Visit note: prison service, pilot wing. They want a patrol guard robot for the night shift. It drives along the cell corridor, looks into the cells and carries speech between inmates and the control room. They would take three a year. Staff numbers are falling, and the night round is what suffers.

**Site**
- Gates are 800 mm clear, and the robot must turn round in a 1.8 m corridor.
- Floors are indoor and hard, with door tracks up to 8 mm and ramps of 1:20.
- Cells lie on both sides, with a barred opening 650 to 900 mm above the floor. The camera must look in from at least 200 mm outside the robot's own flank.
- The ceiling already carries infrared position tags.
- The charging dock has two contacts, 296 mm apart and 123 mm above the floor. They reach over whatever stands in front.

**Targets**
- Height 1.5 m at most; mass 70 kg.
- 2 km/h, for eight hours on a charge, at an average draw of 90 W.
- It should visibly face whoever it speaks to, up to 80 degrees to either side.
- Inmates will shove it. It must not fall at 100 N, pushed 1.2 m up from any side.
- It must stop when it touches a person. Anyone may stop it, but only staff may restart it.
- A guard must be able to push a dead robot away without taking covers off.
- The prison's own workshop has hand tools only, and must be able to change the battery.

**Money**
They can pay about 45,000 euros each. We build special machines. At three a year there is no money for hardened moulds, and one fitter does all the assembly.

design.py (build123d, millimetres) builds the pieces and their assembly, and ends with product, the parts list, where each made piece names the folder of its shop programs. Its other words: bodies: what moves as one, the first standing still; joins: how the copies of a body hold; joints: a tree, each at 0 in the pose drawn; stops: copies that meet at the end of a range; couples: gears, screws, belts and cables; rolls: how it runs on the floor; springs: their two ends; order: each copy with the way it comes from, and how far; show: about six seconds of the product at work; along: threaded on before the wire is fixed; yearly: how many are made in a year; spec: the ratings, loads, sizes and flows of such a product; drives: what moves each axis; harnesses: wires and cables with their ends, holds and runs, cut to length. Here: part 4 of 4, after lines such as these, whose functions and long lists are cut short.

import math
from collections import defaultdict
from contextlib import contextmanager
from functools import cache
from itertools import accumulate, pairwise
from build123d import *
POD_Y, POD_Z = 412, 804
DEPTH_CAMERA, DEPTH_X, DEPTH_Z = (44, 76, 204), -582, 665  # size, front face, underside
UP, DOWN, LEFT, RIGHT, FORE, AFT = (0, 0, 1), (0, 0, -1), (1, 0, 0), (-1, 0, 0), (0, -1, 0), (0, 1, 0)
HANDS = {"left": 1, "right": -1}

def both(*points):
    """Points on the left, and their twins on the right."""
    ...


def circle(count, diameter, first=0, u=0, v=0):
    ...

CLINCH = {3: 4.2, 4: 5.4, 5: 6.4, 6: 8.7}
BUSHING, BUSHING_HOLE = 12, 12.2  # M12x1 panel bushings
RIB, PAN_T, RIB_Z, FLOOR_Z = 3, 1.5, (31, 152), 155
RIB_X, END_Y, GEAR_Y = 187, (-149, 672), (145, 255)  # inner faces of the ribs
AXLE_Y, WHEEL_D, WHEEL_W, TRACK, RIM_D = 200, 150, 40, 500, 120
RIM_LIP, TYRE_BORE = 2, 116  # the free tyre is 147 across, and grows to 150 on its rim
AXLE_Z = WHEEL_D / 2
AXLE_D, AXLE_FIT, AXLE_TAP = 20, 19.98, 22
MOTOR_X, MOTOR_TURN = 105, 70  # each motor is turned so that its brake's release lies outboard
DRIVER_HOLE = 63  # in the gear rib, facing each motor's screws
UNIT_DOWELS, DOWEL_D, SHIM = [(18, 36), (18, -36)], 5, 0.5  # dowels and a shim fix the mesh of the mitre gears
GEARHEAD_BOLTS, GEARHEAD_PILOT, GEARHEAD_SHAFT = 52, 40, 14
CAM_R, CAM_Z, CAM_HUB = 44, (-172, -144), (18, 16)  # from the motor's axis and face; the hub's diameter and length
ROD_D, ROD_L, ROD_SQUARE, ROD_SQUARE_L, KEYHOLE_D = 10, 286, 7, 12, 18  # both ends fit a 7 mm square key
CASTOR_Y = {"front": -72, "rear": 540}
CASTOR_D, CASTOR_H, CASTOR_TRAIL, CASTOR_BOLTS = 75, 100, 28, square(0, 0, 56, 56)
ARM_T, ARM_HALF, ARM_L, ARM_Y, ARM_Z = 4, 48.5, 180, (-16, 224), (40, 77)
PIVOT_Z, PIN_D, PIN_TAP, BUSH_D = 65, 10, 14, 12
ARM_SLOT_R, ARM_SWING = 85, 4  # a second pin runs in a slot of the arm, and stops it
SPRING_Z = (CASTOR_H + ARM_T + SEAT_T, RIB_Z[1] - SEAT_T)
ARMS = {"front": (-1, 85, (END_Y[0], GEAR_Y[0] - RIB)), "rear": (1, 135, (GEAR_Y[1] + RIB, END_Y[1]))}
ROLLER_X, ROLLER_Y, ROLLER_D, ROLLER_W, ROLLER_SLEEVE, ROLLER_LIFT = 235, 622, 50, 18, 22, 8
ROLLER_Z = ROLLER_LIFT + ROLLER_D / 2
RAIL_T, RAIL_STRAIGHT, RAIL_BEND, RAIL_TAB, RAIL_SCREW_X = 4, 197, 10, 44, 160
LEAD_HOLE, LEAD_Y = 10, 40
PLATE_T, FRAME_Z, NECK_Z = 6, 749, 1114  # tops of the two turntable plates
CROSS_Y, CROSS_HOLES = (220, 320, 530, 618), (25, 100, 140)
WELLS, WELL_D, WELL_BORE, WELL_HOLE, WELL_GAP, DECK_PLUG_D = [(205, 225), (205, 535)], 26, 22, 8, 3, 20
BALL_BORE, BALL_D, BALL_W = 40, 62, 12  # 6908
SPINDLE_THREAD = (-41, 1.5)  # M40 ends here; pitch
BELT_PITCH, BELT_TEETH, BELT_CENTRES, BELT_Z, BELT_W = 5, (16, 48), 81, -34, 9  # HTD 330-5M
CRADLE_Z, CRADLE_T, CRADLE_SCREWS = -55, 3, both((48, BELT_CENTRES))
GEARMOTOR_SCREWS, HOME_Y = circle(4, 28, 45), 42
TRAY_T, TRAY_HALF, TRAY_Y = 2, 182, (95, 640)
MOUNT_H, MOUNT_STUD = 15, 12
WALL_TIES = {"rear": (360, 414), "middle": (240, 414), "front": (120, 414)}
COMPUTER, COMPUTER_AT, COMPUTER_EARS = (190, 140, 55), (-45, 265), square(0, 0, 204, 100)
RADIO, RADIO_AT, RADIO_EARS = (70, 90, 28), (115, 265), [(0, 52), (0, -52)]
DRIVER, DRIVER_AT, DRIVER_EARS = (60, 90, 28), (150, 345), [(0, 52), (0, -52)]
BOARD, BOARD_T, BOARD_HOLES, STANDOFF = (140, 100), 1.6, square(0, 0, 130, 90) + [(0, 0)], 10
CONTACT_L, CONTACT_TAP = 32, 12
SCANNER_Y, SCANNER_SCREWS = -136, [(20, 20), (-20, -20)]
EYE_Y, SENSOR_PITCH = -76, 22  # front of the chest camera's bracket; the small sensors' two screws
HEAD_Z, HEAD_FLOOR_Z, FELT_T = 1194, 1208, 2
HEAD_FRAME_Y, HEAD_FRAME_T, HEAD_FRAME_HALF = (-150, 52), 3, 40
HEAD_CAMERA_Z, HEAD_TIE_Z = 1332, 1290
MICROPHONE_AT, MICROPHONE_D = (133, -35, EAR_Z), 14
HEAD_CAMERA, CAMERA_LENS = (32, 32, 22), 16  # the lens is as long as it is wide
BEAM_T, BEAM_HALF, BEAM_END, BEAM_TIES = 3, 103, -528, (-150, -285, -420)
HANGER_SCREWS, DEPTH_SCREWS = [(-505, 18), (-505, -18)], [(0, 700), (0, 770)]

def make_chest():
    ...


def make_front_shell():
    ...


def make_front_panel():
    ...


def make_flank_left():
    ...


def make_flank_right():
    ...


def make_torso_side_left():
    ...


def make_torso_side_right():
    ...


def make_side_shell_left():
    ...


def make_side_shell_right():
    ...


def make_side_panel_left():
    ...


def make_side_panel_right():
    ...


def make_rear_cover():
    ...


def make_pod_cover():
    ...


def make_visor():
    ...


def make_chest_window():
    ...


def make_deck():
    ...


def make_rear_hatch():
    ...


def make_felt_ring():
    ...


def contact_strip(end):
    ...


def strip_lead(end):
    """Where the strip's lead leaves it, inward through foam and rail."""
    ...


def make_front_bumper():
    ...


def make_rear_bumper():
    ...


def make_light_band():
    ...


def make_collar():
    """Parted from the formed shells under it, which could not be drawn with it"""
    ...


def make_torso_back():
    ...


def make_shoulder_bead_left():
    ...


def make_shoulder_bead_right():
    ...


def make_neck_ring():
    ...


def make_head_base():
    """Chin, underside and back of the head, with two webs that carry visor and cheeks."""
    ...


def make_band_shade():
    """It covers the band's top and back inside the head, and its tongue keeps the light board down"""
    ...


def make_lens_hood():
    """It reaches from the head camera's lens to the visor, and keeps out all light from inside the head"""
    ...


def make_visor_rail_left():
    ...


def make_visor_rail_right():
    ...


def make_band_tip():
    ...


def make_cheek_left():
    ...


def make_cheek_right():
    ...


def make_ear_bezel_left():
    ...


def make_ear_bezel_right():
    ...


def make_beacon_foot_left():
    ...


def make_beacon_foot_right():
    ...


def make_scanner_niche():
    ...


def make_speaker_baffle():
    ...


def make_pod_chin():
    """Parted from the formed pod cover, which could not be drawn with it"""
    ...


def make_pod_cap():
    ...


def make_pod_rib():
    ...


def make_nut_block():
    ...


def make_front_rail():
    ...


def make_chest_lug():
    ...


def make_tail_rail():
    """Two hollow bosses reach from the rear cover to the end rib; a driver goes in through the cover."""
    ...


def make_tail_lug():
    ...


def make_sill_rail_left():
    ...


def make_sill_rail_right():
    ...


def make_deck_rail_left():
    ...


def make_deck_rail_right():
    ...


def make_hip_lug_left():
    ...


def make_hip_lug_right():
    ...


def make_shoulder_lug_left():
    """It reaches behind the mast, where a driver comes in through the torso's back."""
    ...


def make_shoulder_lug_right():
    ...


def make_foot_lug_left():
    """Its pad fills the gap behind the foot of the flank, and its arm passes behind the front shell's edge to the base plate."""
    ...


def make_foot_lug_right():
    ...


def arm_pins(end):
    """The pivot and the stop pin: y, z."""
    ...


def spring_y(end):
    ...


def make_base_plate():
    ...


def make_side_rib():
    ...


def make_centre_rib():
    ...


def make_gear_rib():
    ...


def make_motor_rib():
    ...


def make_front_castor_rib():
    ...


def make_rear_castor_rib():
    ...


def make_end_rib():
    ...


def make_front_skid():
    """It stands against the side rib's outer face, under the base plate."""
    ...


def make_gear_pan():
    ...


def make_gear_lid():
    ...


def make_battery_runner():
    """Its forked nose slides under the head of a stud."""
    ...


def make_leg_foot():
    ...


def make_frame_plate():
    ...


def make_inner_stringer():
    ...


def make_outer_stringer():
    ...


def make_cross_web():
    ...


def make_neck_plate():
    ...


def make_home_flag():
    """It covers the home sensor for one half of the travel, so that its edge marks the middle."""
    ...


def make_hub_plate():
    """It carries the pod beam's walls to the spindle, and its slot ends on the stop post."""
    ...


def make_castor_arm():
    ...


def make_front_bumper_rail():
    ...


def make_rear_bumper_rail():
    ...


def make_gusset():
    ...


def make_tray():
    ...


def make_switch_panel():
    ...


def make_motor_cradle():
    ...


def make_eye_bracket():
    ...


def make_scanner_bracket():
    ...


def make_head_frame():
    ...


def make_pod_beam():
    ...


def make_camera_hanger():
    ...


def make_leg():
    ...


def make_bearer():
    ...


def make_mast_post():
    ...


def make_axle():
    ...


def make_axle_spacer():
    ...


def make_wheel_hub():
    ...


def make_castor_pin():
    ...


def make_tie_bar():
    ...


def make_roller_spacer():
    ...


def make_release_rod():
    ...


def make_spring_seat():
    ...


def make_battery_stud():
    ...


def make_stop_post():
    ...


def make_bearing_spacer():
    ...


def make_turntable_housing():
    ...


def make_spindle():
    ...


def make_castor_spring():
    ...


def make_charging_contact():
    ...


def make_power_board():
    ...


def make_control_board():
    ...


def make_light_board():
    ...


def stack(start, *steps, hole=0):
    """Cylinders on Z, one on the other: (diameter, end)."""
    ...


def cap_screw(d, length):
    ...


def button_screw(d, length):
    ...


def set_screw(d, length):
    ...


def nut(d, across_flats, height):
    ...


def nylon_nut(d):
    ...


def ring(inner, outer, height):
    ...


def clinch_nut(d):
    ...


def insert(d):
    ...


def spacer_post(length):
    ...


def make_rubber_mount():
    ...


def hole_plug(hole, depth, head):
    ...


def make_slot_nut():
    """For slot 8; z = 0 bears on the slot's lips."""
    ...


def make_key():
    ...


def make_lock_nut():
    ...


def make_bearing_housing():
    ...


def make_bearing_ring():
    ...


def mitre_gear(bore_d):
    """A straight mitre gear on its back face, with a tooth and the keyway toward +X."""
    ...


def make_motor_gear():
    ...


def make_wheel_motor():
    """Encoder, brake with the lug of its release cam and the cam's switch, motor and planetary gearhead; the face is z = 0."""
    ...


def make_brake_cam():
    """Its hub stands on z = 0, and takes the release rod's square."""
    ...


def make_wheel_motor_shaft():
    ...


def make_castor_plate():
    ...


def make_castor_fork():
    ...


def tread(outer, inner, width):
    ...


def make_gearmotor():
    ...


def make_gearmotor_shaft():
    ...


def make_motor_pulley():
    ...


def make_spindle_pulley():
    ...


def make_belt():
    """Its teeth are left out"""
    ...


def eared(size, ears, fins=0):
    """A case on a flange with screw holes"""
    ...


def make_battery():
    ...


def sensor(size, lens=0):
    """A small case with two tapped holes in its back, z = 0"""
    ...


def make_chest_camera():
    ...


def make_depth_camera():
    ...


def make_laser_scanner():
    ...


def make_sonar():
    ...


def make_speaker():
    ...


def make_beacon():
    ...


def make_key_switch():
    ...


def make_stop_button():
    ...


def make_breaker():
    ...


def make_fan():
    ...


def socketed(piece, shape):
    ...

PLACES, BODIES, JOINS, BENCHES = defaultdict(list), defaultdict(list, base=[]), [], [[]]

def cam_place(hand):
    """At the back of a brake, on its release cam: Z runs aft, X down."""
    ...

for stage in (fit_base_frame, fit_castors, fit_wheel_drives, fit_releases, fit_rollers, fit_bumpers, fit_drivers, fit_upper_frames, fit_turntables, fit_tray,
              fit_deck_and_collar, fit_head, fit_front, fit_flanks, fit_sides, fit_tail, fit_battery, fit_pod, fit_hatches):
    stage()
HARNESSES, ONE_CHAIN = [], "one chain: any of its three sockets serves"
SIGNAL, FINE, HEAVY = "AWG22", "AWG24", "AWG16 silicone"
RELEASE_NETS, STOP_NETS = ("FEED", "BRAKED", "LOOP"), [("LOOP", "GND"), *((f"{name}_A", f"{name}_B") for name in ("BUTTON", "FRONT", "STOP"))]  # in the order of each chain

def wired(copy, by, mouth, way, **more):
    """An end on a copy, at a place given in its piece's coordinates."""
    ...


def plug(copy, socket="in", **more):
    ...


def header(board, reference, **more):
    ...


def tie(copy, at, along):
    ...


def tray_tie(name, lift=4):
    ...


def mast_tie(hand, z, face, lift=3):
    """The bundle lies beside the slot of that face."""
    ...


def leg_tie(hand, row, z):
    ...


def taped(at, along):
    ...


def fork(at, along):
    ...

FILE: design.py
def leads(start, end, size, amps, nets, first=1):
    """Wires from pin first onward of one end to pin 1 onward of the other; nets lists each one's net and colour."""
    return [[net, f"{start}.{first + k}", f"{end}.{k + 1}", f"{size} {colour}", amps] for k, (net, colour) in enumerate(map(str.split, nets.split(",")))]


def cable(kind, d, start, end, nets, amps=0.05):
    return {"kind": kind, "d": d, "from": start, "to": end, "cores": [[net, str(k), str(k), colour, amps] for k, (net, colour) in enumerate(map(str.split, nets.split(",")), 1)]}


def stop_contacts(link):
    """The nets and colours of the two contacts of one link in the stop chain."""
    (a_in, b_in), (a_out, b_out) = STOP_NETS[link:link + 2]
    return f"{a_in} red, {a_out} yellow, {b_out} blue, {b_in} black"


def usb(start, end, amps=0.2):
    return {"kind": "USB robot cable", "d": 3, "from": start, "to": end, "amps": amps}


def harness(name, after, ends, holds, runs, wires=(), cables=()):
    """Three wires or more run in a braid."""
    runs = [{"via": [list(item) if isinstance(item, tuple) else item for item in run], **({"cover": "braid"} if len(wires) + len(cables) > 2 else {})} for run in runs]
    HARNESSES.append({"name": name, "after": after, "ends": ends, "holds": holds, "runs": runs, "wires": list(wires), "cables": list(cables)})


for n, (side, hand) in enumerate(HANDS.items(), 1):
    motor, driver, tail = f"Wheel motor-{n}", f"Wheel driver-{n}", -192
    harness(f"{side.title()} phases", "Battery stud-1", {"motor": wired(motor, "lead", (10, 0, tail), DOWN), "driver": plug(driver, "phases")}, {},
            [["motor", 200, (hand * 118, 490, 110), (hand * 150 - 12, 460, 150), "driver"]], leads("motor", "driver", "AWG18 silicone", 5, "U yellow, V green, W blue"))
    harness(f"{side.title()} feedback", "Battery stud-1", {"motor": wired(motor, "lead", (-10, 0, tail), DOWN), "driver": plug(driver, "feedback")}, {},
            [["motor", 260, (hand * 110, 510, 100), (hand * 150 + 9, 475, 152), "driver"]],
            cables=[cable("9x0.14 screened cable", 5.5, "motor", "driver", "+5V red, GND black, A white, B grey, HALL_U yellow, HALL_V green, HALL_W blue, BRAKE brown, BRAKE_RETURN violet", 0.3)])
    harness(f"{side.title()} drive", "@tray",
            {"board": header("Power", f"J{n + 1}", keyed="either socket serves either wheel"), "computer": plug("Computer-1", f"{side} CAN", keyed="either port serves either wheel"), "power": plug(driver, "power"), "CAN": plug(driver, "CAN"),
             "relays": header("Power", f"J{n + 9}", keyed="either socket serves either wheel"), "safety": plug(driver, "safety"), "release": plug(motor, "release")},
            {**{name: tie("Tray-1", (hand * (TRAY_HALF - TRAY_T - 4), y, z), FORE) for name, (y, z) in WALL_TIES.items()}, "leg": leg_tie(hand, 0, 300), "base": taped((hand * 195, 190, FLOOR_Z + 4), AFT),
             **{name: taped((hand * 189, y, FLOOR_Z + 2), AFT) for name, y in (("beside", 310), ("behind", 440))}},
            [["board", 255 + 30 * hand, (hand * 70 - 20, 425, 465), "rear", 125, "middle", 125, "front", 175, (hand * 180, 65, 375), "leg", 185, (hand * 180, 140, 200), "base", 120 + 10 * hand, "power"],
             ["computer", 140 + 50 * hand, "rear"], ["base", 135, "CAN"], ["relays", 240 + 35 * hand, (hand * 70 - 20, 410, 450), "rear"], ["base", 130, "safety"],
             ["base", 125, "beside", 135, "behind", 185, (hand * 170, 500, 155), (hand * 168, 480, 105), "release"]],
            leads("board", "power", HEAVY, 5, f"GND black, {side.upper()} red") + leads("relays", "release", FINE, 0.1, "{} orange, {} red".format(*RELEASE_NETS[n - 1:]), first=5),
            [cable("3x0.14 twisted cable", 3.4, "computer", "CAN", "CAN_H yellow, CAN_L green, GND black"),
             cable("4x0.14 cable", 3.9, "relays", "safety", "STO_A white, STO_B grey, BRAKES brown, GND black", 0.3)])

harness("Battery", "@tray", {"pack": plug("Battery-1", "out", after="@battery"), "breaker": wired("Breaker-1", "spade 6.3", (0, 0, -32), DOWN, pitch=16), "board": header("Power", "J1")},
        {"tray": tray_tie("battery", 5), "fork": fork((-120, 565, 420), (0, -1, 1))},
        [["pack", 235, (-65, 685, 310), (-105, 665, 380), "tray", 55, "fork", 120, (-130, 535, 465), "board"], ["fork", 130, (-85, 540, 450), "breaker"]],
        [["PACK", "pack.1", "breaker.1", "AWG12 silicone red", 14], ["BAT", "breaker.2", "board.2", "AWG12 silicone red", 14], ["GND", "pack.2", "board.1", "AWG12 silicone black", 14]])
harness("Computer supply", "Control board-1", {"board": header("Power", "J4"), "computer": plug("Computer-1", "power")}, {}, [["board", 140, (-110, 420, 425), "computer"]],
        leads("board", "computer", "AWG20", 1.8, "COMPUTER red, GND black"))
harness("Board link", "Control board-1", {"power": header("Power", "J9"), "control": header("Control", "J1")}, {}, [["power", 195, (-35, 505, 465), "control"]],
        leads("power", "control", SIGNAL, 1, "VM red, AUX orange, GND black, GND black"))
harness("Serial", "Control board-1", {"board": header("Control", "J2"), "computer": plug("Computer-1", "serial")}, {}, [["board", 135, (20, 420, 425), "computer"]],
        leads("board", "computer", FINE, 0.01, "GND black, TX>RX white, RX>TX green"))
harness("Fan", "Control board-1", {"board": header("Control", "J8"), "fan": wired("Fan-1", "lead", (-30, 20, 8), RIGHT)}, {}, [["board", 135, (120, 585, 430), "fan"]],
        leads("board", "fan", FINE, 0.1, "+12V red, FAN black"))
harness("Network", "Control board-1", {"computer": plug("Computer-1", "network"), "radio": plug("Wireless unit-1", "network")}, {},
        [["computer", 305, (-55, 130, 445), (15, 125, 470), (85, 140, 440), "radio"]], cables=[{"kind": "Cat6 slim patch cable", "d": 3.8, "from": "computer", "to": "radio", "amps": 0.2}])

TURNTABLE_NETS = "{0}_M1 red, {0}_M2 black, +5V orange, GND brown, {0}_A white, {0}_B grey", "+12V brown, GND blue, {0}_HOME black"


def turntable_ends(n):
    return {"board": header("Control", f"J{n + 2}"), "motor": plug(f"Gearmotor-{n}"), "home": wired(f"Home sensor-{n}", "lead", (0, 0, -35), DOWN)}


def turntable_leads(axis):
    motor, home = (nets.format(axis) for nets in TURNTABLE_NETS)
    return leads("board", "motor", FINE, 0.5, motor) + leads("board", "home", FINE, 0.01, home, first=7)


harness("Pod drive", "@tray", turntable_ends(1), {"fork": fork((40, 470, 510), UP)}, [["board", 115, "fork", 105, "motor"], ["fork", 175, (25, 455, 600), "home"]], turntable_leads("POD"))
# A strip's lead gets its housing once it is through the grommet in the rail.
harness("Front bumper", "@tray", {"board": header("Power", "J8", keyed=ONE_CHAIN, fitted_in_place=True), "strip": wired("Front contact strip-1", "lead", strip_lead("front"), RIGHT)},
        {"tray": tray_tie("front bumper", 2), "leg": leg_tie(1, 1, 270), **{name: taped((212, y, FLOOR_Z + 2), FORE) for name, y in (("middle", 365), ("wheel", 220), ("forward", 35))}},
        [["board", 235, (0, 525, 450), (50, 555, 440), "tray", 230, (155, 655, 386), "leg", 320, (190, 560, 190), "middle", 150, "wheel", 210, (228, 115, 168), "forward", 240, (240, -20, 130), (245, -18, 65), "strip"]],
        cables=[cable("4x0.14 cable", 3.9, "board", "strip", stop_contacts(1))])
harness("Rear bumper", "@tray", {"board": header("Power", "J12", keyed=ONE_CHAIN, fitted_in_place=True), "strip": wired("Rear contact strip-1", "lead", strip_lead("rear"), RIGHT)},
        {"tray": tray_tie("rear bumper", 2), "leg": leg_tie(1, 1, 200)},
        [["board", 205, (40, 570, 430), "tray", 305, (122, 655, 388), (150, 645, 290), "leg", 300, (172, 612, 150), (172, 555, 110), (210, 540, 85), "strip"]],
        cables=[cable("4x0.14 cable", 3.9, "board", "strip", stop_contacts(2))])

SONAR_LEADS = [wire for n in (1, 2) for wire in leads("bus", f"sonar {n}", FINE, 0.02, "+5V red, GND black, SDA blue, SCL yellow", first=4 * n - 3)]
harness("Left loom", "@front", turntable_ends(2) | {"bus": header("Control", "J5"), "sonar 1": plug("Sonar-1"), "sonar 2": plug("Sonar-2")},
        {"rear": tray_tie("left rear"), "side": tray_tie("left middle"), "front": tray_tie("left front"), "sonars": mast_tie(1, 350, FORE),
         **{f"mast {n}": mast_tie(1, 330 + 135 * n, AFT) for n in (1, 2, 3, 4)}},
        [["board", 65, "rear", 145, "side", 145, "front", 195, (130, 60, 400), "mast 1", 140, "mast 2", 140, "mast 3", 140, "mast 4", 145, (30, 75, 915), "motor"],
         ["mast 4", 195, (30, 42, 980), "home"], ["bus", 70, "rear"],
         ["front", 220, (130, 0, 395), "sonars", 185, (120, -80, 300), "sonar 1"], ["sonars", 325, (-60, -70, 310), "sonar 2"]],
        turntable_leads("NECK") + SONAR_LEADS)
harness("Right loom", "@front",
        {"charge": header("Power", "J5"), "board": header("Power", "J6"), "key": plug("Key switch-1"), "stop": header("Power", "J7", keyed=ONE_CHAIN), "button": plug("Stop button-1"),
         **{pole: wired(f"Charging contact-{n}", "ring M4", (0, 0, -CONTACT_L), way, row=list(AFT)) for n, pole, way in ((1, "plus", RIGHT), (2, "minus", LEFT))}},
        {"fork": fork((-160, 475, 425), FORE), "rear": tray_tie("right rear"), "side": tray_tie("right middle"), "front": tray_tie("right front"),
         "mast": mast_tie(-1, 330, FORE), "nose": fork((0, -60, 195), (0, -1, -1)), **{f"mast {n}": mast_tie(-1, 330 + 135 * n, AFT) for n in (1, 2, 3, 4)}},
        [["charge", 95, (-158, 520, 435), "fork", 70, "rear", 145, "side", 145, "front", 240, (-130, 0, 385), "mast", 180, "nose", 205, (80, -85, 165), (95, -120, 125), "plus"],
         ["nose", 205, (-80, -85, 165), (-95, -120, 125), "minus"],
         ["board", 105, (-115, 495, 435), "fork"], ["front", 290, "key"], ["stop", 215, (-70, 505, 455), "fork"],
         ["front", 190, (-135, 60, 400), "mast 1", 140, "mast 2", 140, "mast 3", 140, "mast 4", 250, (-70, 70, 960), "button"]],
        [["CHARGE", "charge.1", "plus.1", "AWG18 red", 5], ["GND", "charge.2", "minus.1", "AWG18 black", 5]] + leads("board", "key", FINE, 0.02, "KEY_FEED orange, KEY white, LOOP red, RESET green")
        + leads("stop", "button", SIGNAL, 0.03, stop_contacts(0)))
harness("Scanner and speaker", "@front", {"audio": plug("Computer-1", "speaker"), "port": plug("Computer-1", "scanner"), "speaker": plug("Speaker-1"), "scanner": plug("Laser scanner-1")},
        {"tray": tray_tie("scanner"), "mast": mast_tie(-1, 360, LEFT)},
        [["port", 75, "tray", 145, (-55, 45, 405), "mast", 200, (-30, -20, 340), "scanner"], ["audio", 95, "tray"], ["mast", 205, (-25, -45, 275), "speaker"]],
        leads("audio", "speaker", SIGNAL, 0.8, "SPEAKER_P red, SPEAKER_N black"), [usb("port", "scanner", 0.5)])

# Each beacon's lead is long enough to stand its side shell on the floor beside the robot, and unplug it there.
harness("Beacons", "@tray", {"board": header("Control", "J6", keyed="blue housing"), **{side: plug(f"Beacon-{n}") for n, side in enumerate(HANDS, 1)}},
        {"rail": tie("Frame plate-1", (CROSS_HOLES[1], 325, FRAME_Z - PLATE_T - 3), RIGHT), **{f"{side} bar": tie("Frame plate-1", (hand * CROSS_HOLES[1], 207, FRAME_Z - PLATE_T - 3), LEFT) for side, hand in HANDS.items()}},
        [["board", 455, (150, 400, 660), "rail", 200, (40, 265, 730), "left bar", 450, (195, 215, 640), (240, 185, 610), (265, 150, 690), "left"],
         ["rail", 255, (0, 265, 735), "right bar", 450, (-195, 215, 640), (-240, 185, 610), (-265, 150, 690), "right"]],
        leads("board", "left", FINE, 0.17, "+12V red, BEACONS black") + leads("board", "right", FINE, 0.17, "+12V red, BEACONS black", first=3))
harness("Rear camera", "@tail", {"port": plug("Computer-1", "rear camera"), "camera": plug("Rear camera-1", exit=list(UP))}, {"leg": leg_tie(-1, 1, 560)},
        [["port", 450, (-65, 390, 480), (-140, 540, 600), "leg", 310, (-150, 645, 510), (-40, 665, 480), "camera"]], cables=[usb("port", "camera")])
harness("Rear sonars", "@tail", {"bus": header("Control", "J9", keyed="one bus: either socket serves"), "sonar 1": plug("Sonar-3"), "sonar 2": plug("Sonar-4")},
        {"fork": fork((80, 570, 490), (0, 1, 1)), **{side: leg_tie(hand, 1, 480) for side, hand in HANDS.items()}},
        [["bus", 100, "fork", 170, (150, 605, 530), "left", 160, (160, 645, 425), "sonar 1"], ["fork", 315, (-120, 605, 530), "right", 160, (-160, 645, 425), "sonar 2"]], SONAR_LEADS)

# The pod's and the head's cables twist in the free length below their hollow spindles.
harness("Pod camera", "@pod arm", {"port": plug("Computer-1", "depth camera"), "camera": plug("Depth camera-1")},
        {name: tie("Pod beam-1", (x, POD_Y, POD_Z + BEAM_T + 2), RIGHT) for name, x in zip(("hub", "middle", "nose"), BEAM_TIES)},
        [["port", 620, (-10, 400, 450), (0, POD_Y, 680), (0, POD_Y, POD_Z), (-40, POD_Y, 850), "hub", 140, "middle", 140, "nose", 110, "camera"]], cables=[usb("port", "camera", 0.5)])
HEAD_UNITS = {"chest camera": "Chest camera-1", "head camera": "Camera-1", "ceiling": "Ceiling sensor-1"}
harness("Head", "Screw M4x50-1",
        {"board": header("Control", "J7"), "light": header("Light", "J1"), **{name: plug(copy) for name, copy in HEAD_UNITS.items()}, **{f"{name} port": plug("Computer-1", name) for name in HEAD_UNITS},
         "audio": plug("Computer-1", "microphones"), "left ear": plug("Microphone-1", keyed="by wire colour"), "right ear": plug("Microphone-2", keyed="by wire colour")},
        {"rear": tray_tie("aisle rear", 2), "front": tray_tie("aisle front", 2), "tray": tray_tie("mast", 5),
         **{name: mast_tie(1, z, RIGHT, 4.5) for name, z in (("low", 480), ("middle", 615), ("high", 720))}, "frame": tie("Head frame-1", (0, HEAD_FRAME_Y[1] - 5, HEAD_TIE_Z), UP)},
        [["board", 180, (85, 430, 435), "rear", 115, "front", 145, (68, 170, 392), "tray", 170, (50, 40, 410), "low", 140, "middle", 110, "high", 615, (10, 0, 950), (0, 0, 1055), (0, 0, HEAD_FLOOR_Z), "frame", 185, (0, 5, 1400), "ceiling"],
         ["chest camera port", 100, "tray"], ["head camera port", 85, "tray"], ["ceiling port", 75, "tray"], ["audio", 100, "tray"], ["high", 400, (-20, -50, 900), (-70, -85, 1010), "chest camera"],
         *(["frame", 240, (hand * 30, 15, 1335), (hand * 60, -35, 1300), (hand * 95, -35, 1305), f"{side} ear"] for side, hand in HANDS.items()),
         ["frame", 290, (-35, 0, 1325), (-60, -130, 1300), (-55, -165, 1325), "head camera"], ["frame", 330, (30, 0, 1315), (59, -100, 1262), (52, -175, 1300), "light"]],
        leads("board", "light", f"{FINE} flex", 0.12, "+12V red, LIGHT black") + leads("audio", "left ear", "AWG26 flex", 0.001, "EAR_L white, GND black")
        + leads("audio", "right ear", "AWG26 flex", 0.001, "EAR_R red, GND black", first=3), [usb(f"{name} port", name) for name in HEAD_UNITS])


# ---- Parts list
WHITE, BLACK = "#f2f2f0 paint", "#141518 paint"
MADE = [
    ("ABS", WHITE, ["Chest", "Front panel", "Torso side left", "Torso side right", "Side panel left", "Side panel right", "Pod cover", "Rear hatch"]),
    ("ABS", BLACK, ["Front shell", "Flank left", "Flank right", "Side shell left", "Side shell right", "Rear cover", "Deck"]),
    ("PC", "#15161c plastic", ["Visor", "Chest window"]),
    ("acrylic", "#2f7dff plastic", ["Light band"]),
    ("foam", "black rubber", ["Front bumper", "Rear bumper"]),
    ("felt", "black felt", ["Felt ring"]),
    ("PA12", WHITE, ["Collar", "Torso back", "Shoulder bead left", "Shoulder bead right", "Cheek left", "Cheek right", "Pod chin"]),
    ("PA12", BLACK, ["Neck ring", "Head base", "Ear bezel left", "Ear bezel right", "Band tip", "Beacon foot left", "Beacon foot right", "Scanner niche", "Pod cap", "Band shade", "Lens hood"]),
    ("PA12", "grey plastic", ["Speaker baffle", "Pod rib", "Nut block", "Front rail", "Chest lug", "Tail rail", "Tail lug", "Sill rail left", "Sill rail right", "Deck rail left", "Deck rail right", "Hip lug left", "Hip lug right", "Shoulder lug left", "Shoulder lug right", "Foot lug left", "Foot lug right", "Visor rail left", "Visor rail right"]),
    ("mild steel S235", "dark grey paint", ["Base plate", "Side rib", "Centre rib", "Gear rib", "Motor rib", "End rib", "Front castor rib", "Rear castor rib", "Front skid", "Gear pan"]),
    ("mild steel S235", "zinc steel", ["Home flag"]),
    ("steel C45", "blackened steel", ["Axle", "Axle spacer", "Castor pin", "Release rod", "Battery stud", "Stop post"]),
    ("spring steel", "spring steel", ["Castor spring"]),
    ("brass C360", "nickel", ["Charging contact"]),
    ("aluminium 5052-H32", "aluminium", ["Castor arm", "Battery runner", "Scanner bracket", "Gear lid", "Leg foot", "Frame plate", "Inner stringer", "Outer stringer", "Cross web", "Neck plate", "Gusset", "Tray", "Switch panel", "Motor cradle", "Eye bracket", "Head frame", "Pod beam", "Hub plate", "Camera hanger"]),
    ("aluminium 5052-H32", BLACK, ["Front bumper rail", "Rear bumper rail"]),
    ("aluminium 6063-T6", "aluminium", ["Leg", "Bearer", "Mast post"]),
    ("aluminium 6061-T6", "aluminium", ["Wheel hub", "Tie bar", "Roller spacer", "Spring seat", "Turntable housing", "Bearing spacer", "Spindle"]),
    ("FR4", "green plastic", ["Power board", "Control board", "Light board"]),
]


def bought(name, grams=None, finish=None, threads=None, **more):
    return {key: value for key, value in dict(bought=name, grams=grams, finish=finish, threads=threads, **more).items() if value}


def tapped(points, d, start, end, plane=Plane.XY, pitch=None, male=False):
    """Threads at points of a plane, from start to end along its normal."""
    ends = lambda point, height: list(plane.from_local_coords((*point, height)))
    return [{"male": male, "d": d, "pitch": pitch or COARSE[d], "from": ends(point, start), "to": ends(point, end)} for point in points]


def stud(d, start, end, pitch=None):
    return tapped([(0, 0)], d, start, end, pitch=pitch, male=True)


COARSE = {3: 0.5, 4: 0.7, 5: 0.8, 6: 1, 8: 1.25}
WHEEL_MOTOR = "brushless gear motor 24 V 100 W, planetary 30:1, with spring brake 0.32 N m, its quarter-turn release cam with detent and NC monitoring switch, and 500-line encoder"
GEARMOTOR = "DC gear motor 36 mm 24 V 10 W, planetary 50:1, with encoder"
FLANGE_BEARING, BALL_BEARING, CASTOR = "flange bearing UCF204, sealed, with dowel holes", "ball bearing 6908-2RS 40x62x12", "swivel castor 75 mm, polyurethane, 60 kg"
ROLLER = "apparatus wheel 50 x 18, polyurethane, 50 kg, on a steel sleeve 8 x 22"
SENSOR_THREADS = tapped(both((SENSOR_PITCH / 2, 0)), 3, 0, 8)
BOUGHT = {
    "Wheel motor": bought(WHEEL_MOTOR, 2000, "black paint", tapped(circle(4, GEARHEAD_BOLTS, 45), 5, 0, -11)),
    "Wheel motor shaft": bought(WHEEL_MOTOR, 100, "steel"),
    "Brake cam": bought(WHEEL_MOTOR, 50, "steel", tapped([(0, CAM_HUB[1] - ROD_SQUARE_L / 2)], 5, CAM_HUB[0] / 2, ROD_SQUARE / 2, Plane.YZ)),
    "Motor gear": bought("mitre gear m2.5 z24, hardened steel, bore 14 keyed", 270, "blackened steel", tapped([(0, 7)], 5, 20, 9.3, Plane.YZ)),
    "Axle gear": bought("mitre gear m2.5 z24, hardened steel, bore 20 keyed", 235, "blackened steel"),
    "Bearing housing": bought(FLANGE_BEARING, 500, "#2d5a46 paint"),
    "Bearing ring": bought(FLANGE_BEARING, 80, "steel", tapped([(0, 29.3)], 5, 14.5, 10, Plane.YZ)),
    "Tyre": bought("stretch-on solid rubber tyre, 150 x 40 when fitted, free bore 116", 300, "black rubber"),
    "Key": bought("parallel key DIN 6885 A 6x6x22", 6, "steel"),
    "Thick washer": bought("thick washer 8.4 x 30 x 3", 15, "zinc steel"),
    "Castor plate": bought(CASTOR, 170, "zinc steel"),
    "Castor fork": bought(CASTOR, 170, "zinc steel"),
    "Castor wheel": bought(CASTOR, 120, "dark grey plastic"),
    "Roller sleeve": bought(ROLLER, 11, "zinc steel"),
    "Roller": bought(ROLLER, 35, "dark grey plastic"),
    "Arm bush": bought("self-lubricating flanged plain bearing 10 x 12 x 5", 1, "dark grey plastic"),
    "Shim": bought("shim ring DIN 988 20 x 28, 0.1 to 1 thick as the mesh needs", 1, "steel"),
    "Grommet": bought("push-in grommet for a 10 mm hole, bore 7", 1, "black rubber", material="rubber"),
    "Blanking plug": bought("blanking plug for a 63 mm hole", 9, "black rubber", material="rubber"),
    "Deck plug": bought("flat blanking plug for a 20 mm hole", 1, "black rubber", material="rubber"),
    "Gearmotor": bought(GEARMOTOR, 330, "steel", tapped(GEARMOTOR_SCREWS, 3, 0, -7)),
    "Gearmotor shaft": bought(GEARMOTOR, 10, "steel"),
    "Motor pulley": bought("timing pulley HTD 5M 16 teeth, bore 6", 18, "aluminium", tapped([(0, BELT_Z - 10.5)], 4, -9, -3, Plane.XZ)),
    "Spindle pulley": bought("timing pulley HTD 5M 48 teeth, bore 40", 115, "aluminium", tapped([(0, BELT_Z + 9.5)], 4, 28, 20, Plane.XZ)),
    "Belt": bought("timing belt HTD 330-5M-9", 12, "black rubber", material="rubber"),
    "Outer ring": bought(BALL_BEARING, 70, "steel"),
    "Inner ring": bought(BALL_BEARING, 42, "steel"),
    "Lock nut": bought("shaft nut KM8, M40x1.5", 85, "steel", tapped([(0, 0)], BALL_BORE, 0, 9, pitch=SPINDLE_THREAD[1])),
    "Home sensor": bought("inductive sensor M8x1, NPN, 12 V 10 mA", 15, "nickel", stud(8, 0, -35, 1)),
    "Sensor nut": bought("ISO4035 M8x1"),
    "Battery": bought("LiFePO4 battery pack 25.6 V 40 Ah with BMS protection, thermistor, mounting flange and SB50 socket", 9800, "#26364f plastic"),
    "Breaker": bought("push-pull circuit breaker and isolator switch 32 V DC 16 A", 45, "black plastic", stud(BUSHING, 0, 11, 1)),
    "Wheel driver": bought("brushless servo driver 24 V 10 A, CANopen, with brake output", 200, "aluminium"),
    "Computer": bought("fanless computer 9-36 V 35 W with video encoder, CAN, TTL serial port, PoE output and audio amplifier", 1500, "aluminium"),
    "Wireless unit": bought("wireless LAN bridge, powered over Ethernet, 24 V 4 W", 160, "grey plastic"),
    "Fan": bought("fan 60 x 15, 12 V 1 W", 40, "black plastic"),
    "Depth camera": bought("structured-light depth camera, USB 5 V 2.5 W", 380, "#141518 plastic", tapped(DEPTH_SCREWS, 4, DEPTH_X + DEPTH_CAMERA[0], DEPTH_X + DEPTH_CAMERA[0] - 11, Plane.YZ)),
    "Camera": bought("wide-angle camera, USB 5 V 1 W", 40, "black plastic", SENSOR_THREADS),
    "Chest camera": bought("stereo camera, USB 5 V 1 W", 60, "aluminium", SENSOR_THREADS),
    "Rear camera": bought("wide-angle panel camera M12, USB 5 V 1 W", 25, "black plastic", stud(BUSHING, 0, -24, 1)),
    "Ceiling sensor": bought("infrared ceiling-tag localisation sensor, USB 5 V 1 W", 60, "white plastic", SENSOR_THREADS),
    "Microphone": bought("electret microphone module 14 mm, 3 V 1 mA", 3, "black plastic"),
    "Laser scanner": bought("laser range scanner 50 x 50 x 70, USB 5 V 2.5 W", 160, "#62656b plastic", tapped(SCANNER_SCREWS, 3, 0, 7)),
    "Sonar": bought("ultrasonic range sensor, I2C, 5 V 0.1 W", 10, "black plastic"),
    "Speaker": bought("loudspeaker 77 mm 8 ohm 5 W", 130, "black paint"),
    "Beacon": bought("blue LED beacon 62 mm, 12 V 2 W", 95, "#1f62d8 plastic", stud(BUSHING, 0, -22, 1)),
    "Beacon washer": bought("rubber washer 12 x 22 x 3", 1, "black rubber", material="rubber"),
    "Key switch": bought("key switch M12, two poles, off - on - sprung third position, 30 V 2 A", 20, "blackened steel", stud(BUSHING, 0, -28, 1)),
    "Stop button": bought("emergency stop switch 22 mm, latching, two NC contacts, 30 V 3 A", 45, "#c0281e plastic", stud(22, 0, -32, 1)),
    "Stop button nut": bought("ring nut M22x1", 4, "black plastic", tapped([(0, 0)], 22, 0, 5, pitch=1)),
    "Front contact strip": bought("safety contact strip 8 x 16, NC switch in two channels, four-core lead, 30 V 0.5 A, 0.9 m", 90, "black rubber", material="rubber"),
    "Rear contact strip": bought("safety contact strip 8 x 16, NC switch in two channels, four-core lead, 30 V 0.5 A, 0.9 m long", 90, "black rubber", material="rubber"),
    "Bushing nut": bought("panel nut M12x1, 15 across flats", 2, "nickel", tapped([(0, 0)], BUSHING, 0, 3, pitch=1)),
    "Rubber mount": bought("anti-vibration mount 20 x 15, M6 male and female, 40 Shore A, 65 N/mm", 16, "black rubber", stud(6, 0, -MOUNT_STUD) + tapped([(0, 0)], 6, MOUNT_H, MOUNT_H - 9)),
    "Slot nut": bought("slot nut 8 with spring ball, M5", 8, "zinc steel", tapped([(0, 0)], 5, 1.5, -5.5)),
    "Deck post": bought("hexagon spacer M4 x 45, male and female", 14, "nickel", stud(4, 0, -6) + tapped([(0, 0)], 4, 45, 33)),
    "Collar post": bought("hexagon spacer M4 x 60, male and female", 19, "nickel", stud(4, 0, -6) + tapped([(0, 0)], 4, 60, 48)),
    "Nut M4": bought("ISO10511 M4"),
    "Nut M6": bought("ISO7040 M6"),
    "Nut M10": bought("ISO7040 M10"),
    "Washer M4": bought("ISO7089 M4"),
    "Wide washer M4": bought("wide washer ISO 7093 4.3 x 12 x 1", 1, "zinc steel"),
    "Wide washer M6": bought("wide washer ISO 7093 6.4 x 18 x 1.6", 3, "blackened steel"),
    "Dowel": bought("ISO2338 4x10"),
    "Short dowel": bought("ISO2338 5x14"),
    "Long dowel": bought("ISO2338 5x24"),
    "Clinch nut M4": bought("CLINCH M4"),
    "Clinch nut M5": bought("CLINCH M5"),
    "Clinch nut M6": bought("CLINCH M6"),
    "Standoff": bought("STANDOFF M3x10"),
    "Insert M3": bought("INSERT M3x6"),
    "Insert M4": bought("INSERT M4x8"),
}
SCREW_STANDARDS = {"Screw": "ISO4762", "Button screw": "ISO7380", "Set screw": "ISO4026"}
BOUGHT |= {piece: bought(f"{SCREW_STANDARDS[kind]} {size}") for piece in PLACES for kind, _, size in [piece.rpartition(" ")] if kind in SCREW_STANDARDS}


def copies(piece, shape):
    return [place * shape for place in PLACES[piece]]


if __name__ == "__main__":
    assembly = Compound(children=[
        *copies("Chest", make_chest()),  # Chest
        *copies("Front panel", make_front_panel()),  # Front panel
        *copies("Torso side left", make_torso_side_left()),  # Torso side left
        *copies("Torso side right", make_torso_side_right()),  # Torso side right
        *copies("Side panel left", make_side_panel_left()),  # Side panel left
        *copies("Side panel right", make_side_panel_right()),  # Side panel right
        *copies("Pod cover", make_pod_cover()),  # Pod cover
        *copies("Rear hatch", make_rear_hatch()),  # Rear hatch
        *copies("Front shell", make_front_shell()),  # Front shell
        *copies("Flank left", make_flank_left()),  # Flank left
        *copies("Flank right", make_flank_right()),  # Flank right
        *copies("Side shell left", make_side_shell_left()),  # Side shell left
        *copies("Side shell right", make_side_shell_right()),  # Side shell right
        *copies("Rear cover", make_rear_cover()),  # Rear cover
        *copies("Deck", make_deck()),  # Deck
        *copies("Visor", make_visor()),  # Visor
        *copies("Chest window", make_chest_window()),  # Chest window
        *copies("Light band", make_light_band()),  # Light band
        *copies("Front bumper", make_front_bumper()),  # Front bumper
        *copies("Rear bumper", make_rear_bumper()),  # Rear bumper
        *copies("Felt ring", make_felt_ring()),  # Felt ring
        *copies("Collar", make_collar()),  # Collar
        *copies("Torso back", make_torso_back()),  # Torso back
        *copies("Shoulder bead left", make_shoulder_bead_left()),  # Shoulder bead left
        *copies("Shoulder bead right", make_shoulder_bead_right()),  # Shoulder bead right
        *copies("Cheek left", make_cheek_left()),  # Cheek left
        *copies("Cheek right", make_cheek_right()),  # Cheek right
        *copies("Pod chin", make_pod_chin()),  # Pod chin
        *copies("Neck ring", make_neck_ring()),  # Neck ring
        *copies("Head base", make_head_base()),  # Head base
        *copies("Ear bezel left", make_ear_bezel_left()),  # Ear bezel left
        *copies("Ear bezel right", make_ear_bezel_right()),  # Ear bezel right
        *copies("Band tip", make_band_tip()),  # Band tip
        *copies("Beacon foot left", make_beacon_foot_left()),  # Beacon foot left
        *copies("Beacon foot right", make_beacon_foot_right()),  # Beacon foot right
        *copies("Scanner niche", make_scanner_niche()),  # Scanner niche
        *copies("Pod cap", make_pod_cap()),  # Pod cap
        *copies("Band shade", make_band_shade()),  # Band shade
        *copies("Lens hood", make_lens_hood()),  # Lens hood
        *copies("Speaker baffle", make_speaker_baffle()),  # Speaker baffle
        *copies("Pod rib", make_pod_rib()),  # Pod rib
        *copies("Nut block", make_nut_block()),  # Nut block
        *copies("Front rail", make_front_rail()),  # Front rail
        *copies("Chest lug", make_chest_lug()),  # Chest lug
        *copies("Tail rail", make_tail_rail()),  # Tail rail
        *copies("Tail lug", make_tail_lug()),  # Tail lug
        *copies("Sill rail left", make_sill_rail_left()),  # Sill rail left
        *copies("Sill rail right", make_sill_rail_right()),  # Sill rail right
        *copies("Deck rail left", make_deck_rail_left()),  # Deck rail left
        *copies("Deck rail right", make_deck_rail_right()),  # Deck rail right
        *copies("Hip lug left", make_hip_lug_left()),  # Hip lug left
        *copies("Hip lug right", make_hip_lug_right()),  # Hip lug right
        *copies("Shoulder lug left", make_shoulder_lug_left()),  # Shoulder lug left
        *copies("Shoulder lug right", make_shoulder_lug_right()),  # Shoulder lug right
        *copies("Foot lug left", make_foot_lug_left()),  # Foot lug left
        *copies("Foot lug right", make_foot_lug_right()),  # Foot lug right
        *copies("Visor rail left", make_visor_rail_left()),  # Visor rail left
        *copies("Visor rail right", make_visor_rail_right()),  # Visor rail right
        *copies("Base plate", make_base_plate()),  # Base plate
        *copies("Side rib", make_side_rib()),  # Side rib
        *copies("Centre rib", make_centre_rib()),  # Centre rib
        *copies("Gear rib", make_gear_rib()),  # Gear rib
        *copies("Motor rib", make_motor_rib()),  # Motor rib
        *copies("End rib", make_end_rib()),  # End rib
        *copies("Front castor rib", make_front_castor_rib()),  # Front castor rib
        *copies("Rear castor rib", make_rear_castor_rib()),  # Rear castor rib
        *copies("Front skid", make_front_skid()),  # Front skid
        *copies("Gear pan", make_gear_pan()),  # Gear pan
        *copies("Home flag", make_home_flag()),  # Home flag
        *copies("Axle", make_axle()),  # Axle
        *copies("Axle spacer", make_axle_spacer()),  # Axle spacer
        *copies("Castor pin", make_castor_pin()),  # Castor pin
        *copies("Release rod", make_release_rod()),  # Release rod
        *copies("Battery stud", make_battery_stud()),  # Battery stud
        *copies("Stop post", make_stop_post()),  # Stop post
        *copies("Castor spring", make_castor_spring()),  # Castor spring
        *copies("Charging contact", make_charging_contact()),  # Charging contact
        *copies("Castor arm", make_castor_arm()),  # Castor arm
        *copies("Front bumper rail", make_front_bumper_rail()),  # Front bumper rail
        *copies("Rear bumper rail", make_rear_bumper_rail()),  # Rear bumper rail
        *copies("Battery runner", make_battery_runner()),  # Battery runner
        *copies("Scanner bracket", make_scanner_bracket()),  # Scanner bracket
        *copies("Gear lid", make_gear_lid()),  # Gear lid
        *copies("Leg foot", make_leg_foot()),  # Leg foot
        *copies("Frame plate", make_frame_plate()),  # Frame plate
        *copies("Inner stringer", make_inner_stringer()),  # Inner stringer
        *copies("Outer stringer", make_outer_stringer()),  # Outer stringer
        *copies("Cross web", make_cross_web()),  # Cross web
        *copies("Neck plate", make_neck_plate()),  # Neck plate
        *copies("Gusset", make_gusset()),  # Gusset
        *copies("Tray", make_tray()),  # Tray
        *copies("Switch panel", make_switch_panel()),  # Switch panel
        *copies("Motor cradle", make_motor_cradle()),  # Motor cradle
        *copies("Eye bracket", make_eye_bracket()),  # Eye bracket
        *copies("Head frame", make_head_frame()),  # Head frame
        *copies("Pod beam", make_pod_beam()),  # Pod beam
        *copies("Hub plate", make_hub_plate()),  # Hub plate
        *copies("Camera hanger", make_camera_hanger()),  # Camera hanger
        *copies("Leg", make_leg()),  # Leg
        *copies("Bearer", make_bearer()),  # Bearer
        *copies("Mast post", make_mast_post()),  # Mast post
        *copies("Wheel hub", make_wheel_hub()),  # Wheel hub
        *copies("Tie bar", make_tie_bar()),  # Tie bar
        *copies("Roller spacer", make_roller_spacer()),  # Roller spacer
        *copies("Spring seat", make_spring_seat()),  # Spring seat
        *copies("Turntable housing", make_turntable_housing()),  # Turntable housing
        *copies("Bearing spacer", make_bearing_spacer()),  # Bearing spacer
        *copies("Spindle", make_spindle()),  # Spindle
        *copies("Power board", make_power_board()),  # Power board
        *copies("Control board", make_control_board()),  # Control board
        *copies("Light board", make_light_board()),  # Light board
        *copies("Wheel motor", socketed("Wheel motor", make_wheel_motor())),  # Wheel motor
        *copies("Wheel motor shaft", make_wheel_motor_shaft()),  # Wheel motor shaft
        *copies("Brake cam", make_brake_cam()),  # Brake cam
        *copies("Motor gear", make_motor_gear()),  # Motor gear
        *copies("Axle gear", mitre_gear(AXLE_D)),  # Axle gear
        *copies("Bearing housing", make_bearing_housing()),  # Bearing housing
        *copies("Bearing ring", make_bearing_ring()),  # Bearing ring
        *copies("Tyre", tread(WHEEL_D, TYRE_BORE, WHEEL_W)),  # Tyre
        *copies("Key", make_key()),  # Key
        *copies("Thick washer", ring(8.4, 30, 3)),  # Thick washer
        *copies("Castor plate", make_castor_plate()),  # Castor plate
        *copies("Castor fork", make_castor_fork()),  # Castor fork
        *copies("Castor wheel", tread(CASTOR_D, 8.1, 27.6)),  # Castor wheel
        *copies("Roller sleeve", stack(-ROLLER_SLEEVE / 2, (13, ROLLER_SLEEVE / 2), hole=8.2)),  # Roller sleeve
        *copies("Roller", tread(ROLLER_D, 13.1, ROLLER_W)),  # Roller
        *copies("Arm bush", stack(-ARM_T, (BUSH_D + 0.04, 0), (18, 1), hole=PIN_D + 0.06)),  # Arm bush
        *copies("Shim", ring(AXLE_D + 0.1, 28, SHIM)),  # Shim
        *copies("Blanking plug", hole_plug(DRIVER_HOLE, 6, 1.5)),  # Blanking plug
        *copies("Deck plug", hole_plug(DECK_PLUG_D, 4.5, 1)),  # Deck plug
        *copies("Grommet", stack(-RAIL_T, (LEAD_HOLE + 0.3, 0), (LEAD_HOLE + 4, 1.5), hole=7)),  # Grommet
        *copies("Gearmotor", socketed("Gearmotor", make_gearmotor())),  # Gearmotor
        *copies("Gearmotor shaft", make_gearmotor_shaft()),  # Gearmotor shaft
        *copies("Motor pulley", make_motor_pulley()),  # Motor pulley
        *copies("Spindle pulley", make_spindle_pulley()),  # Spindle pulley
        *copies("Belt", make_belt()),  # Belt
        *copies("Outer ring", ring(48.1, BALL_D, BALL_W)),  # Outer ring
        *copies("Inner ring", ring(BALL_BORE, 48, BALL_W)),  # Inner ring
        *copies("Lock nut", make_lock_nut()),  # Lock nut
        *copies("Home sensor", stack(-35, (8, 0))),  # Home sensor
        *copies("Sensor nut", nut(8, 13, 4)),  # Sensor nut
        *copies("Battery", socketed("Battery", make_battery())),  # Battery
        *copies("Breaker", make_breaker()),  # Breaker
        *copies("Wheel driver", socketed("Wheel driver", eared(DRIVER, DRIVER_EARS, 5))),  # Wheel driver
        *copies("Computer", socketed("Computer", eared(COMPUTER, COMPUTER_EARS, 17))),  # Computer
        *copies("Wireless unit", socketed("Wireless unit", eared(RADIO, RADIO_EARS))),  # Wireless unit
        *copies("Fan", make_fan()),  # Fan
        *copies("Depth camera", socketed("Depth camera", make_depth_camera())),  # Depth camera
        *copies("Camera", socketed("Camera", sensor(HEAD_CAMERA, CAMERA_LENS))),  # Camera
        *copies("Chest camera", socketed("Chest camera", make_chest_camera())),  # Chest camera
        *copies("Rear camera", socketed("Rear camera", stack(-24, (BUSHING, 0), (20, 8), (12, 10)))),  # Rear camera
        *copies("Ceiling sensor", socketed("Ceiling sensor", sensor((37, 42.6, 37), 12))),  # Ceiling sensor
        *copies("Microphone", socketed("Microphone", stack(-12, (MICROPHONE_D, 0)))),  # Microphone
        *copies("Laser scanner", socketed("Laser scanner", make_laser_scanner())),  # Laser scanner
        *copies("Sonar", socketed("Sonar", make_sonar())),  # Sonar
        *copies("Speaker", socketed("Speaker", make_speaker())),  # Speaker
        *copies("Beacon", socketed("Beacon", make_beacon())),  # Beacon
        *copies("Beacon washer", ring(12.2, 22, 3)),  # Beacon washer
        *copies("Key switch", socketed("Key switch", make_key_switch())),  # Key switch

        *copies("Stop button", socketed("Stop button", make_stop_button())),  # Stop button
        *copies("Stop button nut", nut(22, 27, 5)),  # Stop button nut
        *copies("Front contact strip", contact_strip("front")),  # Front contact strip
        *copies("Rear contact strip", contact_strip("rear")),  # Rear contact strip
        *copies("Bushing nut", nut(BUSHING, 15, 3)),  # Bushing nut
        *copies("Rubber mount", make_rubber_mount()),  # Rubber mount
        *copies("Slot nut", make_slot_nut()),  # Slot nut
        *copies("Deck post", spacer_post(45)),  # Deck post
        *copies("Collar post", spacer_post(60)),  # Collar post
        *copies("Nut M4", nylon_nut(4)),  # Nut M4
        *copies("Nut M6", nylon_nut(6)),  # Nut M6
        *copies("Nut M10", nylon_nut(10)),  # Nut M10
        *copies("Washer M4", ring(4.3, 9, 0.8)),  # Washer M4
        *copies("Wide washer M4", ring(4.3, 12, 1)),  # Wide washer M4
        *copies("Wide washer M6", ring(6.4, 18, 1.6)),  # Wide washer M6
        *copies("Dowel", stack(0, (4, 10))),  # Dowel
        *copies("Short dowel", stack(0, (DOWEL_D, 14))),  # Short dowel
        *copies("Long dowel", stack(0, (DOWEL_D, 24))),  # Long dowel
        *copies("Clinch nut M4", clinch_nut(4)),  # Clinch nut M4
        *copies("Clinch nut M5", clinch_nut(5)),  # Clinch nut M5
        *copies("Clinch nut M6", clinch_nut(6)),  # Clinch nut M6
        *copies("Standoff", ring(3, CLINCH[3], STANDOFF)),  # Standoff
        *copies("Insert M3", insert(3)),  # Insert M3
        *copies("Insert M4", insert(4)),  # Insert M4
        *copies("Screw M3x8", cap_screw(3, 8)),  # Screw M3x8
        *copies("Screw M3x12", cap_screw(3, 12)),  # Screw M3x12
        *copies("Screw M3x40", cap_screw(3, 40)),  # Screw M3x40
        *copies("Screw M4x8", cap_screw(4, 8)),  # Screw M4x8
        *copies("Screw M4x12", cap_screw(4, 12)),  # Screw M4x12
        *copies("Screw M4x16", cap_screw(4, 16)),  # Screw M4x16
        *copies("Screw M4x25", cap_screw(4, 25)),  # Screw M4x25
        *copies("Screw M4x50", cap_screw(4, 50)),  # Screw M4x50
        *copies("Screw M5x8", cap_screw(5, 8)),  # Screw M5x8
        *copies("Screw M5x10", cap_screw(5, 10)),  # Screw M5x10
        *copies("Screw M5x12", cap_screw(5, 12)),  # Screw M5x12
        *copies("Screw M5x14", cap_screw(5, 14)),  # Screw M5x14
        *copies("Screw M5x16", cap_screw(5, 16)),  # Screw M5x16
        *copies("Screw M6x10", cap_screw(6, 10)),  # Screw M6x10
        *copies("Screw M6x12", cap_screw(6, 12)),  # Screw M6x12
        *copies("Screw M6x16", cap_screw(6, 16)),  # Screw M6x16
        *copies("Screw M8x20", cap_screw(8, 20)),  # Screw M8x20
        *copies("Screw M8x80", cap_screw(8, 80)),  # Screw M8x80
        *copies("Screw M10x30", cap_screw(10, 30)),  # Screw M10x30
        *copies("Screw M10x40", cap_screw(10, 40)),  # Screw M10x40
        *copies("Button screw M4x10", button_screw(4, 10)),  # Button screw M4x10
        *copies("Button screw M4x16", button_screw(4, 16)),  # Button screw M4x16
        *copies("Set screw M4x8", set_screw(4, 8)),  # Set screw M4x8
        *copies("Set screw M5x5", set_screw(5, 5)),  # Set screw M5x5
        *copies("Set screw M5x10", set_screw(5, 10)),  # Set screw M5x10
    ])


def hinge(name, parent, body, at, axis, **more):
    return {"name": name, "type": "hinge", "on": parent, "moves": body, "at": at, "axis": axis, **more}


# The pod's swing, and both ranges, which end just short of the stop posts
TURNTABLES = {"pod": ("pod swing", POD_Y, FRAME_Z, DOWN, [0, 180], 45), "head": ("head pan", 0, NECK_Z, UP, [-90, 90], 60)}  # joint, y, z, axis, range, speed
JOINTS, COUPLES, DRIVES, STOPS, SPRINGS, WHEELS = [], [], [], [], [], []
for n, (side, hand) in enumerate(HANDS.items(), 1):
    wheel, motor = f"{side} wheel", f"{side} motor"
    JOINTS += [hinge(wheel, "base", wheel, (hand * TRACK / 2, AXLE_Y, AXLE_Z), LEFT), hinge(motor, "base", motor, (hand * MOTOR_X, GEAR_Y[1], AXLE_Z), AFT)]
    COUPLES.append({"follows": motor, "drive": wheel, "ratio": -hand, "between": [f"Motor gear-{n}", f"Axle gear-{n}"]})
    DRIVES.append({"joint": wheel, "by": [f"Wheel motor-{n}", f"Wheel motor shaft-{n}"], "rated": 8, "peak": 16, "speed": 600, "brake": True})
    WHEELS.append([wheel, f"Tyre-{n}"])
    JOINTS += [hinge(f"{side} brake release", "base", f"{side} release", tuple(cam_place(hand).position), FORE, range=[0, 90], holds_by=[f"Brake cam-{n}", f"Wheel motor-{n}"]),
               hinge(f"{side} roller", "base", f"{side} roller", (hand * ROLLER_X, ROLLER_Y, ROLLER_Z), LEFT)]
for n, (end, y) in enumerate(CASTOR_Y.items(), 1):
    swing, arm, fork, castor = f"{end} suspension", f"{end} arm", f"{end} fork", f"{end} castor"
    JOINTS += [hinge(swing, "base", arm, (0, *arm_pins(end)[0]), (ARMS[end][0], 0, 0), range=[0, ARM_SWING]),
               hinge(f"{end} swivel", arm, fork, (0, y, CASTOR_H - 10), UP), hinge(castor, fork, castor, (0, y + CASTOR_TRAIL, CASTOR_D / 2), LEFT)]
    STOPS += [{"joint": swing, "at": at, "between": [f"Castor arm-{n}", f"Castor pin-{2 * n}"]} for at in (0, ARM_SWING)]
    SPRINGS.append({"copy": f"Castor spring-{n}", "from": ["base", (0, spring_y(end), SPRING_Z[1])], "to": [arm, (0, spring_y(end), SPRING_Z[0])]})
    WHEELS.append([castor, f"Castor wheel-{n}"])
for n, (body, (joint, y, z, axis, travel, speed)) in enumerate(TURNTABLES.items(), 1):
    motor = f"{body} motor"
    JOINTS += [hinge(joint, "base", body, (0, y, z), axis, range=travel), hinge(motor, "base", motor, (0, y + BELT_CENTRES, z + CRADLE_Z), axis)]
    COUPLES.append({"follows": motor, "drive": joint, "between": [f"Motor pulley-{n}", f"Spindle pulley-{n}"], "belt": f"Belt-{n}"})
    DRIVES.append({"joint": joint, "by": [f"Gearmotor-{n}", f"Gearmotor shaft-{n}"], "rated": 3, "peak": 6, "speed": speed})

product = {
    "name": "Prison corridor patrol robot",
    "yearly": 3,
    "pieces": {piece: {"folder": piece.lower().replace(" ", "_"), "material": material, "finish": finish} for material, finish, pieces in MADE for piece in pieces} | BOUGHT,
    "bodies": dict(BODIES),
    "joins": JOINS,
    "joints": JOINTS,
    "stops": STOPS,
    "couples": COUPLES,
    "springs": SPRINGS,
    "drives": DRIVES,
    "rolls": {"along": FORE, "wheels": WHEELS},
    "harnesses": HARNESSES,
    "order": BENCHES[0],
    "show": [{"light": True, "seconds": 0.5}, {"move": {"roll": 600}, "seconds": 1.5}, {"move": {"head pan": -80}, "seconds": 1.5},
             {"move": {"roll": 1100, "head pan": 80, "pod swing": 180}, "seconds": 4}, {"move": {"roll": 0, "head pan": 0, "pod swing": 0}, "seconds": 4}],
    "spec": {"grams": 70000, "size": [None, None, 1500], "volts": 25.6, "watts": 90, "run_hours": 8},
}
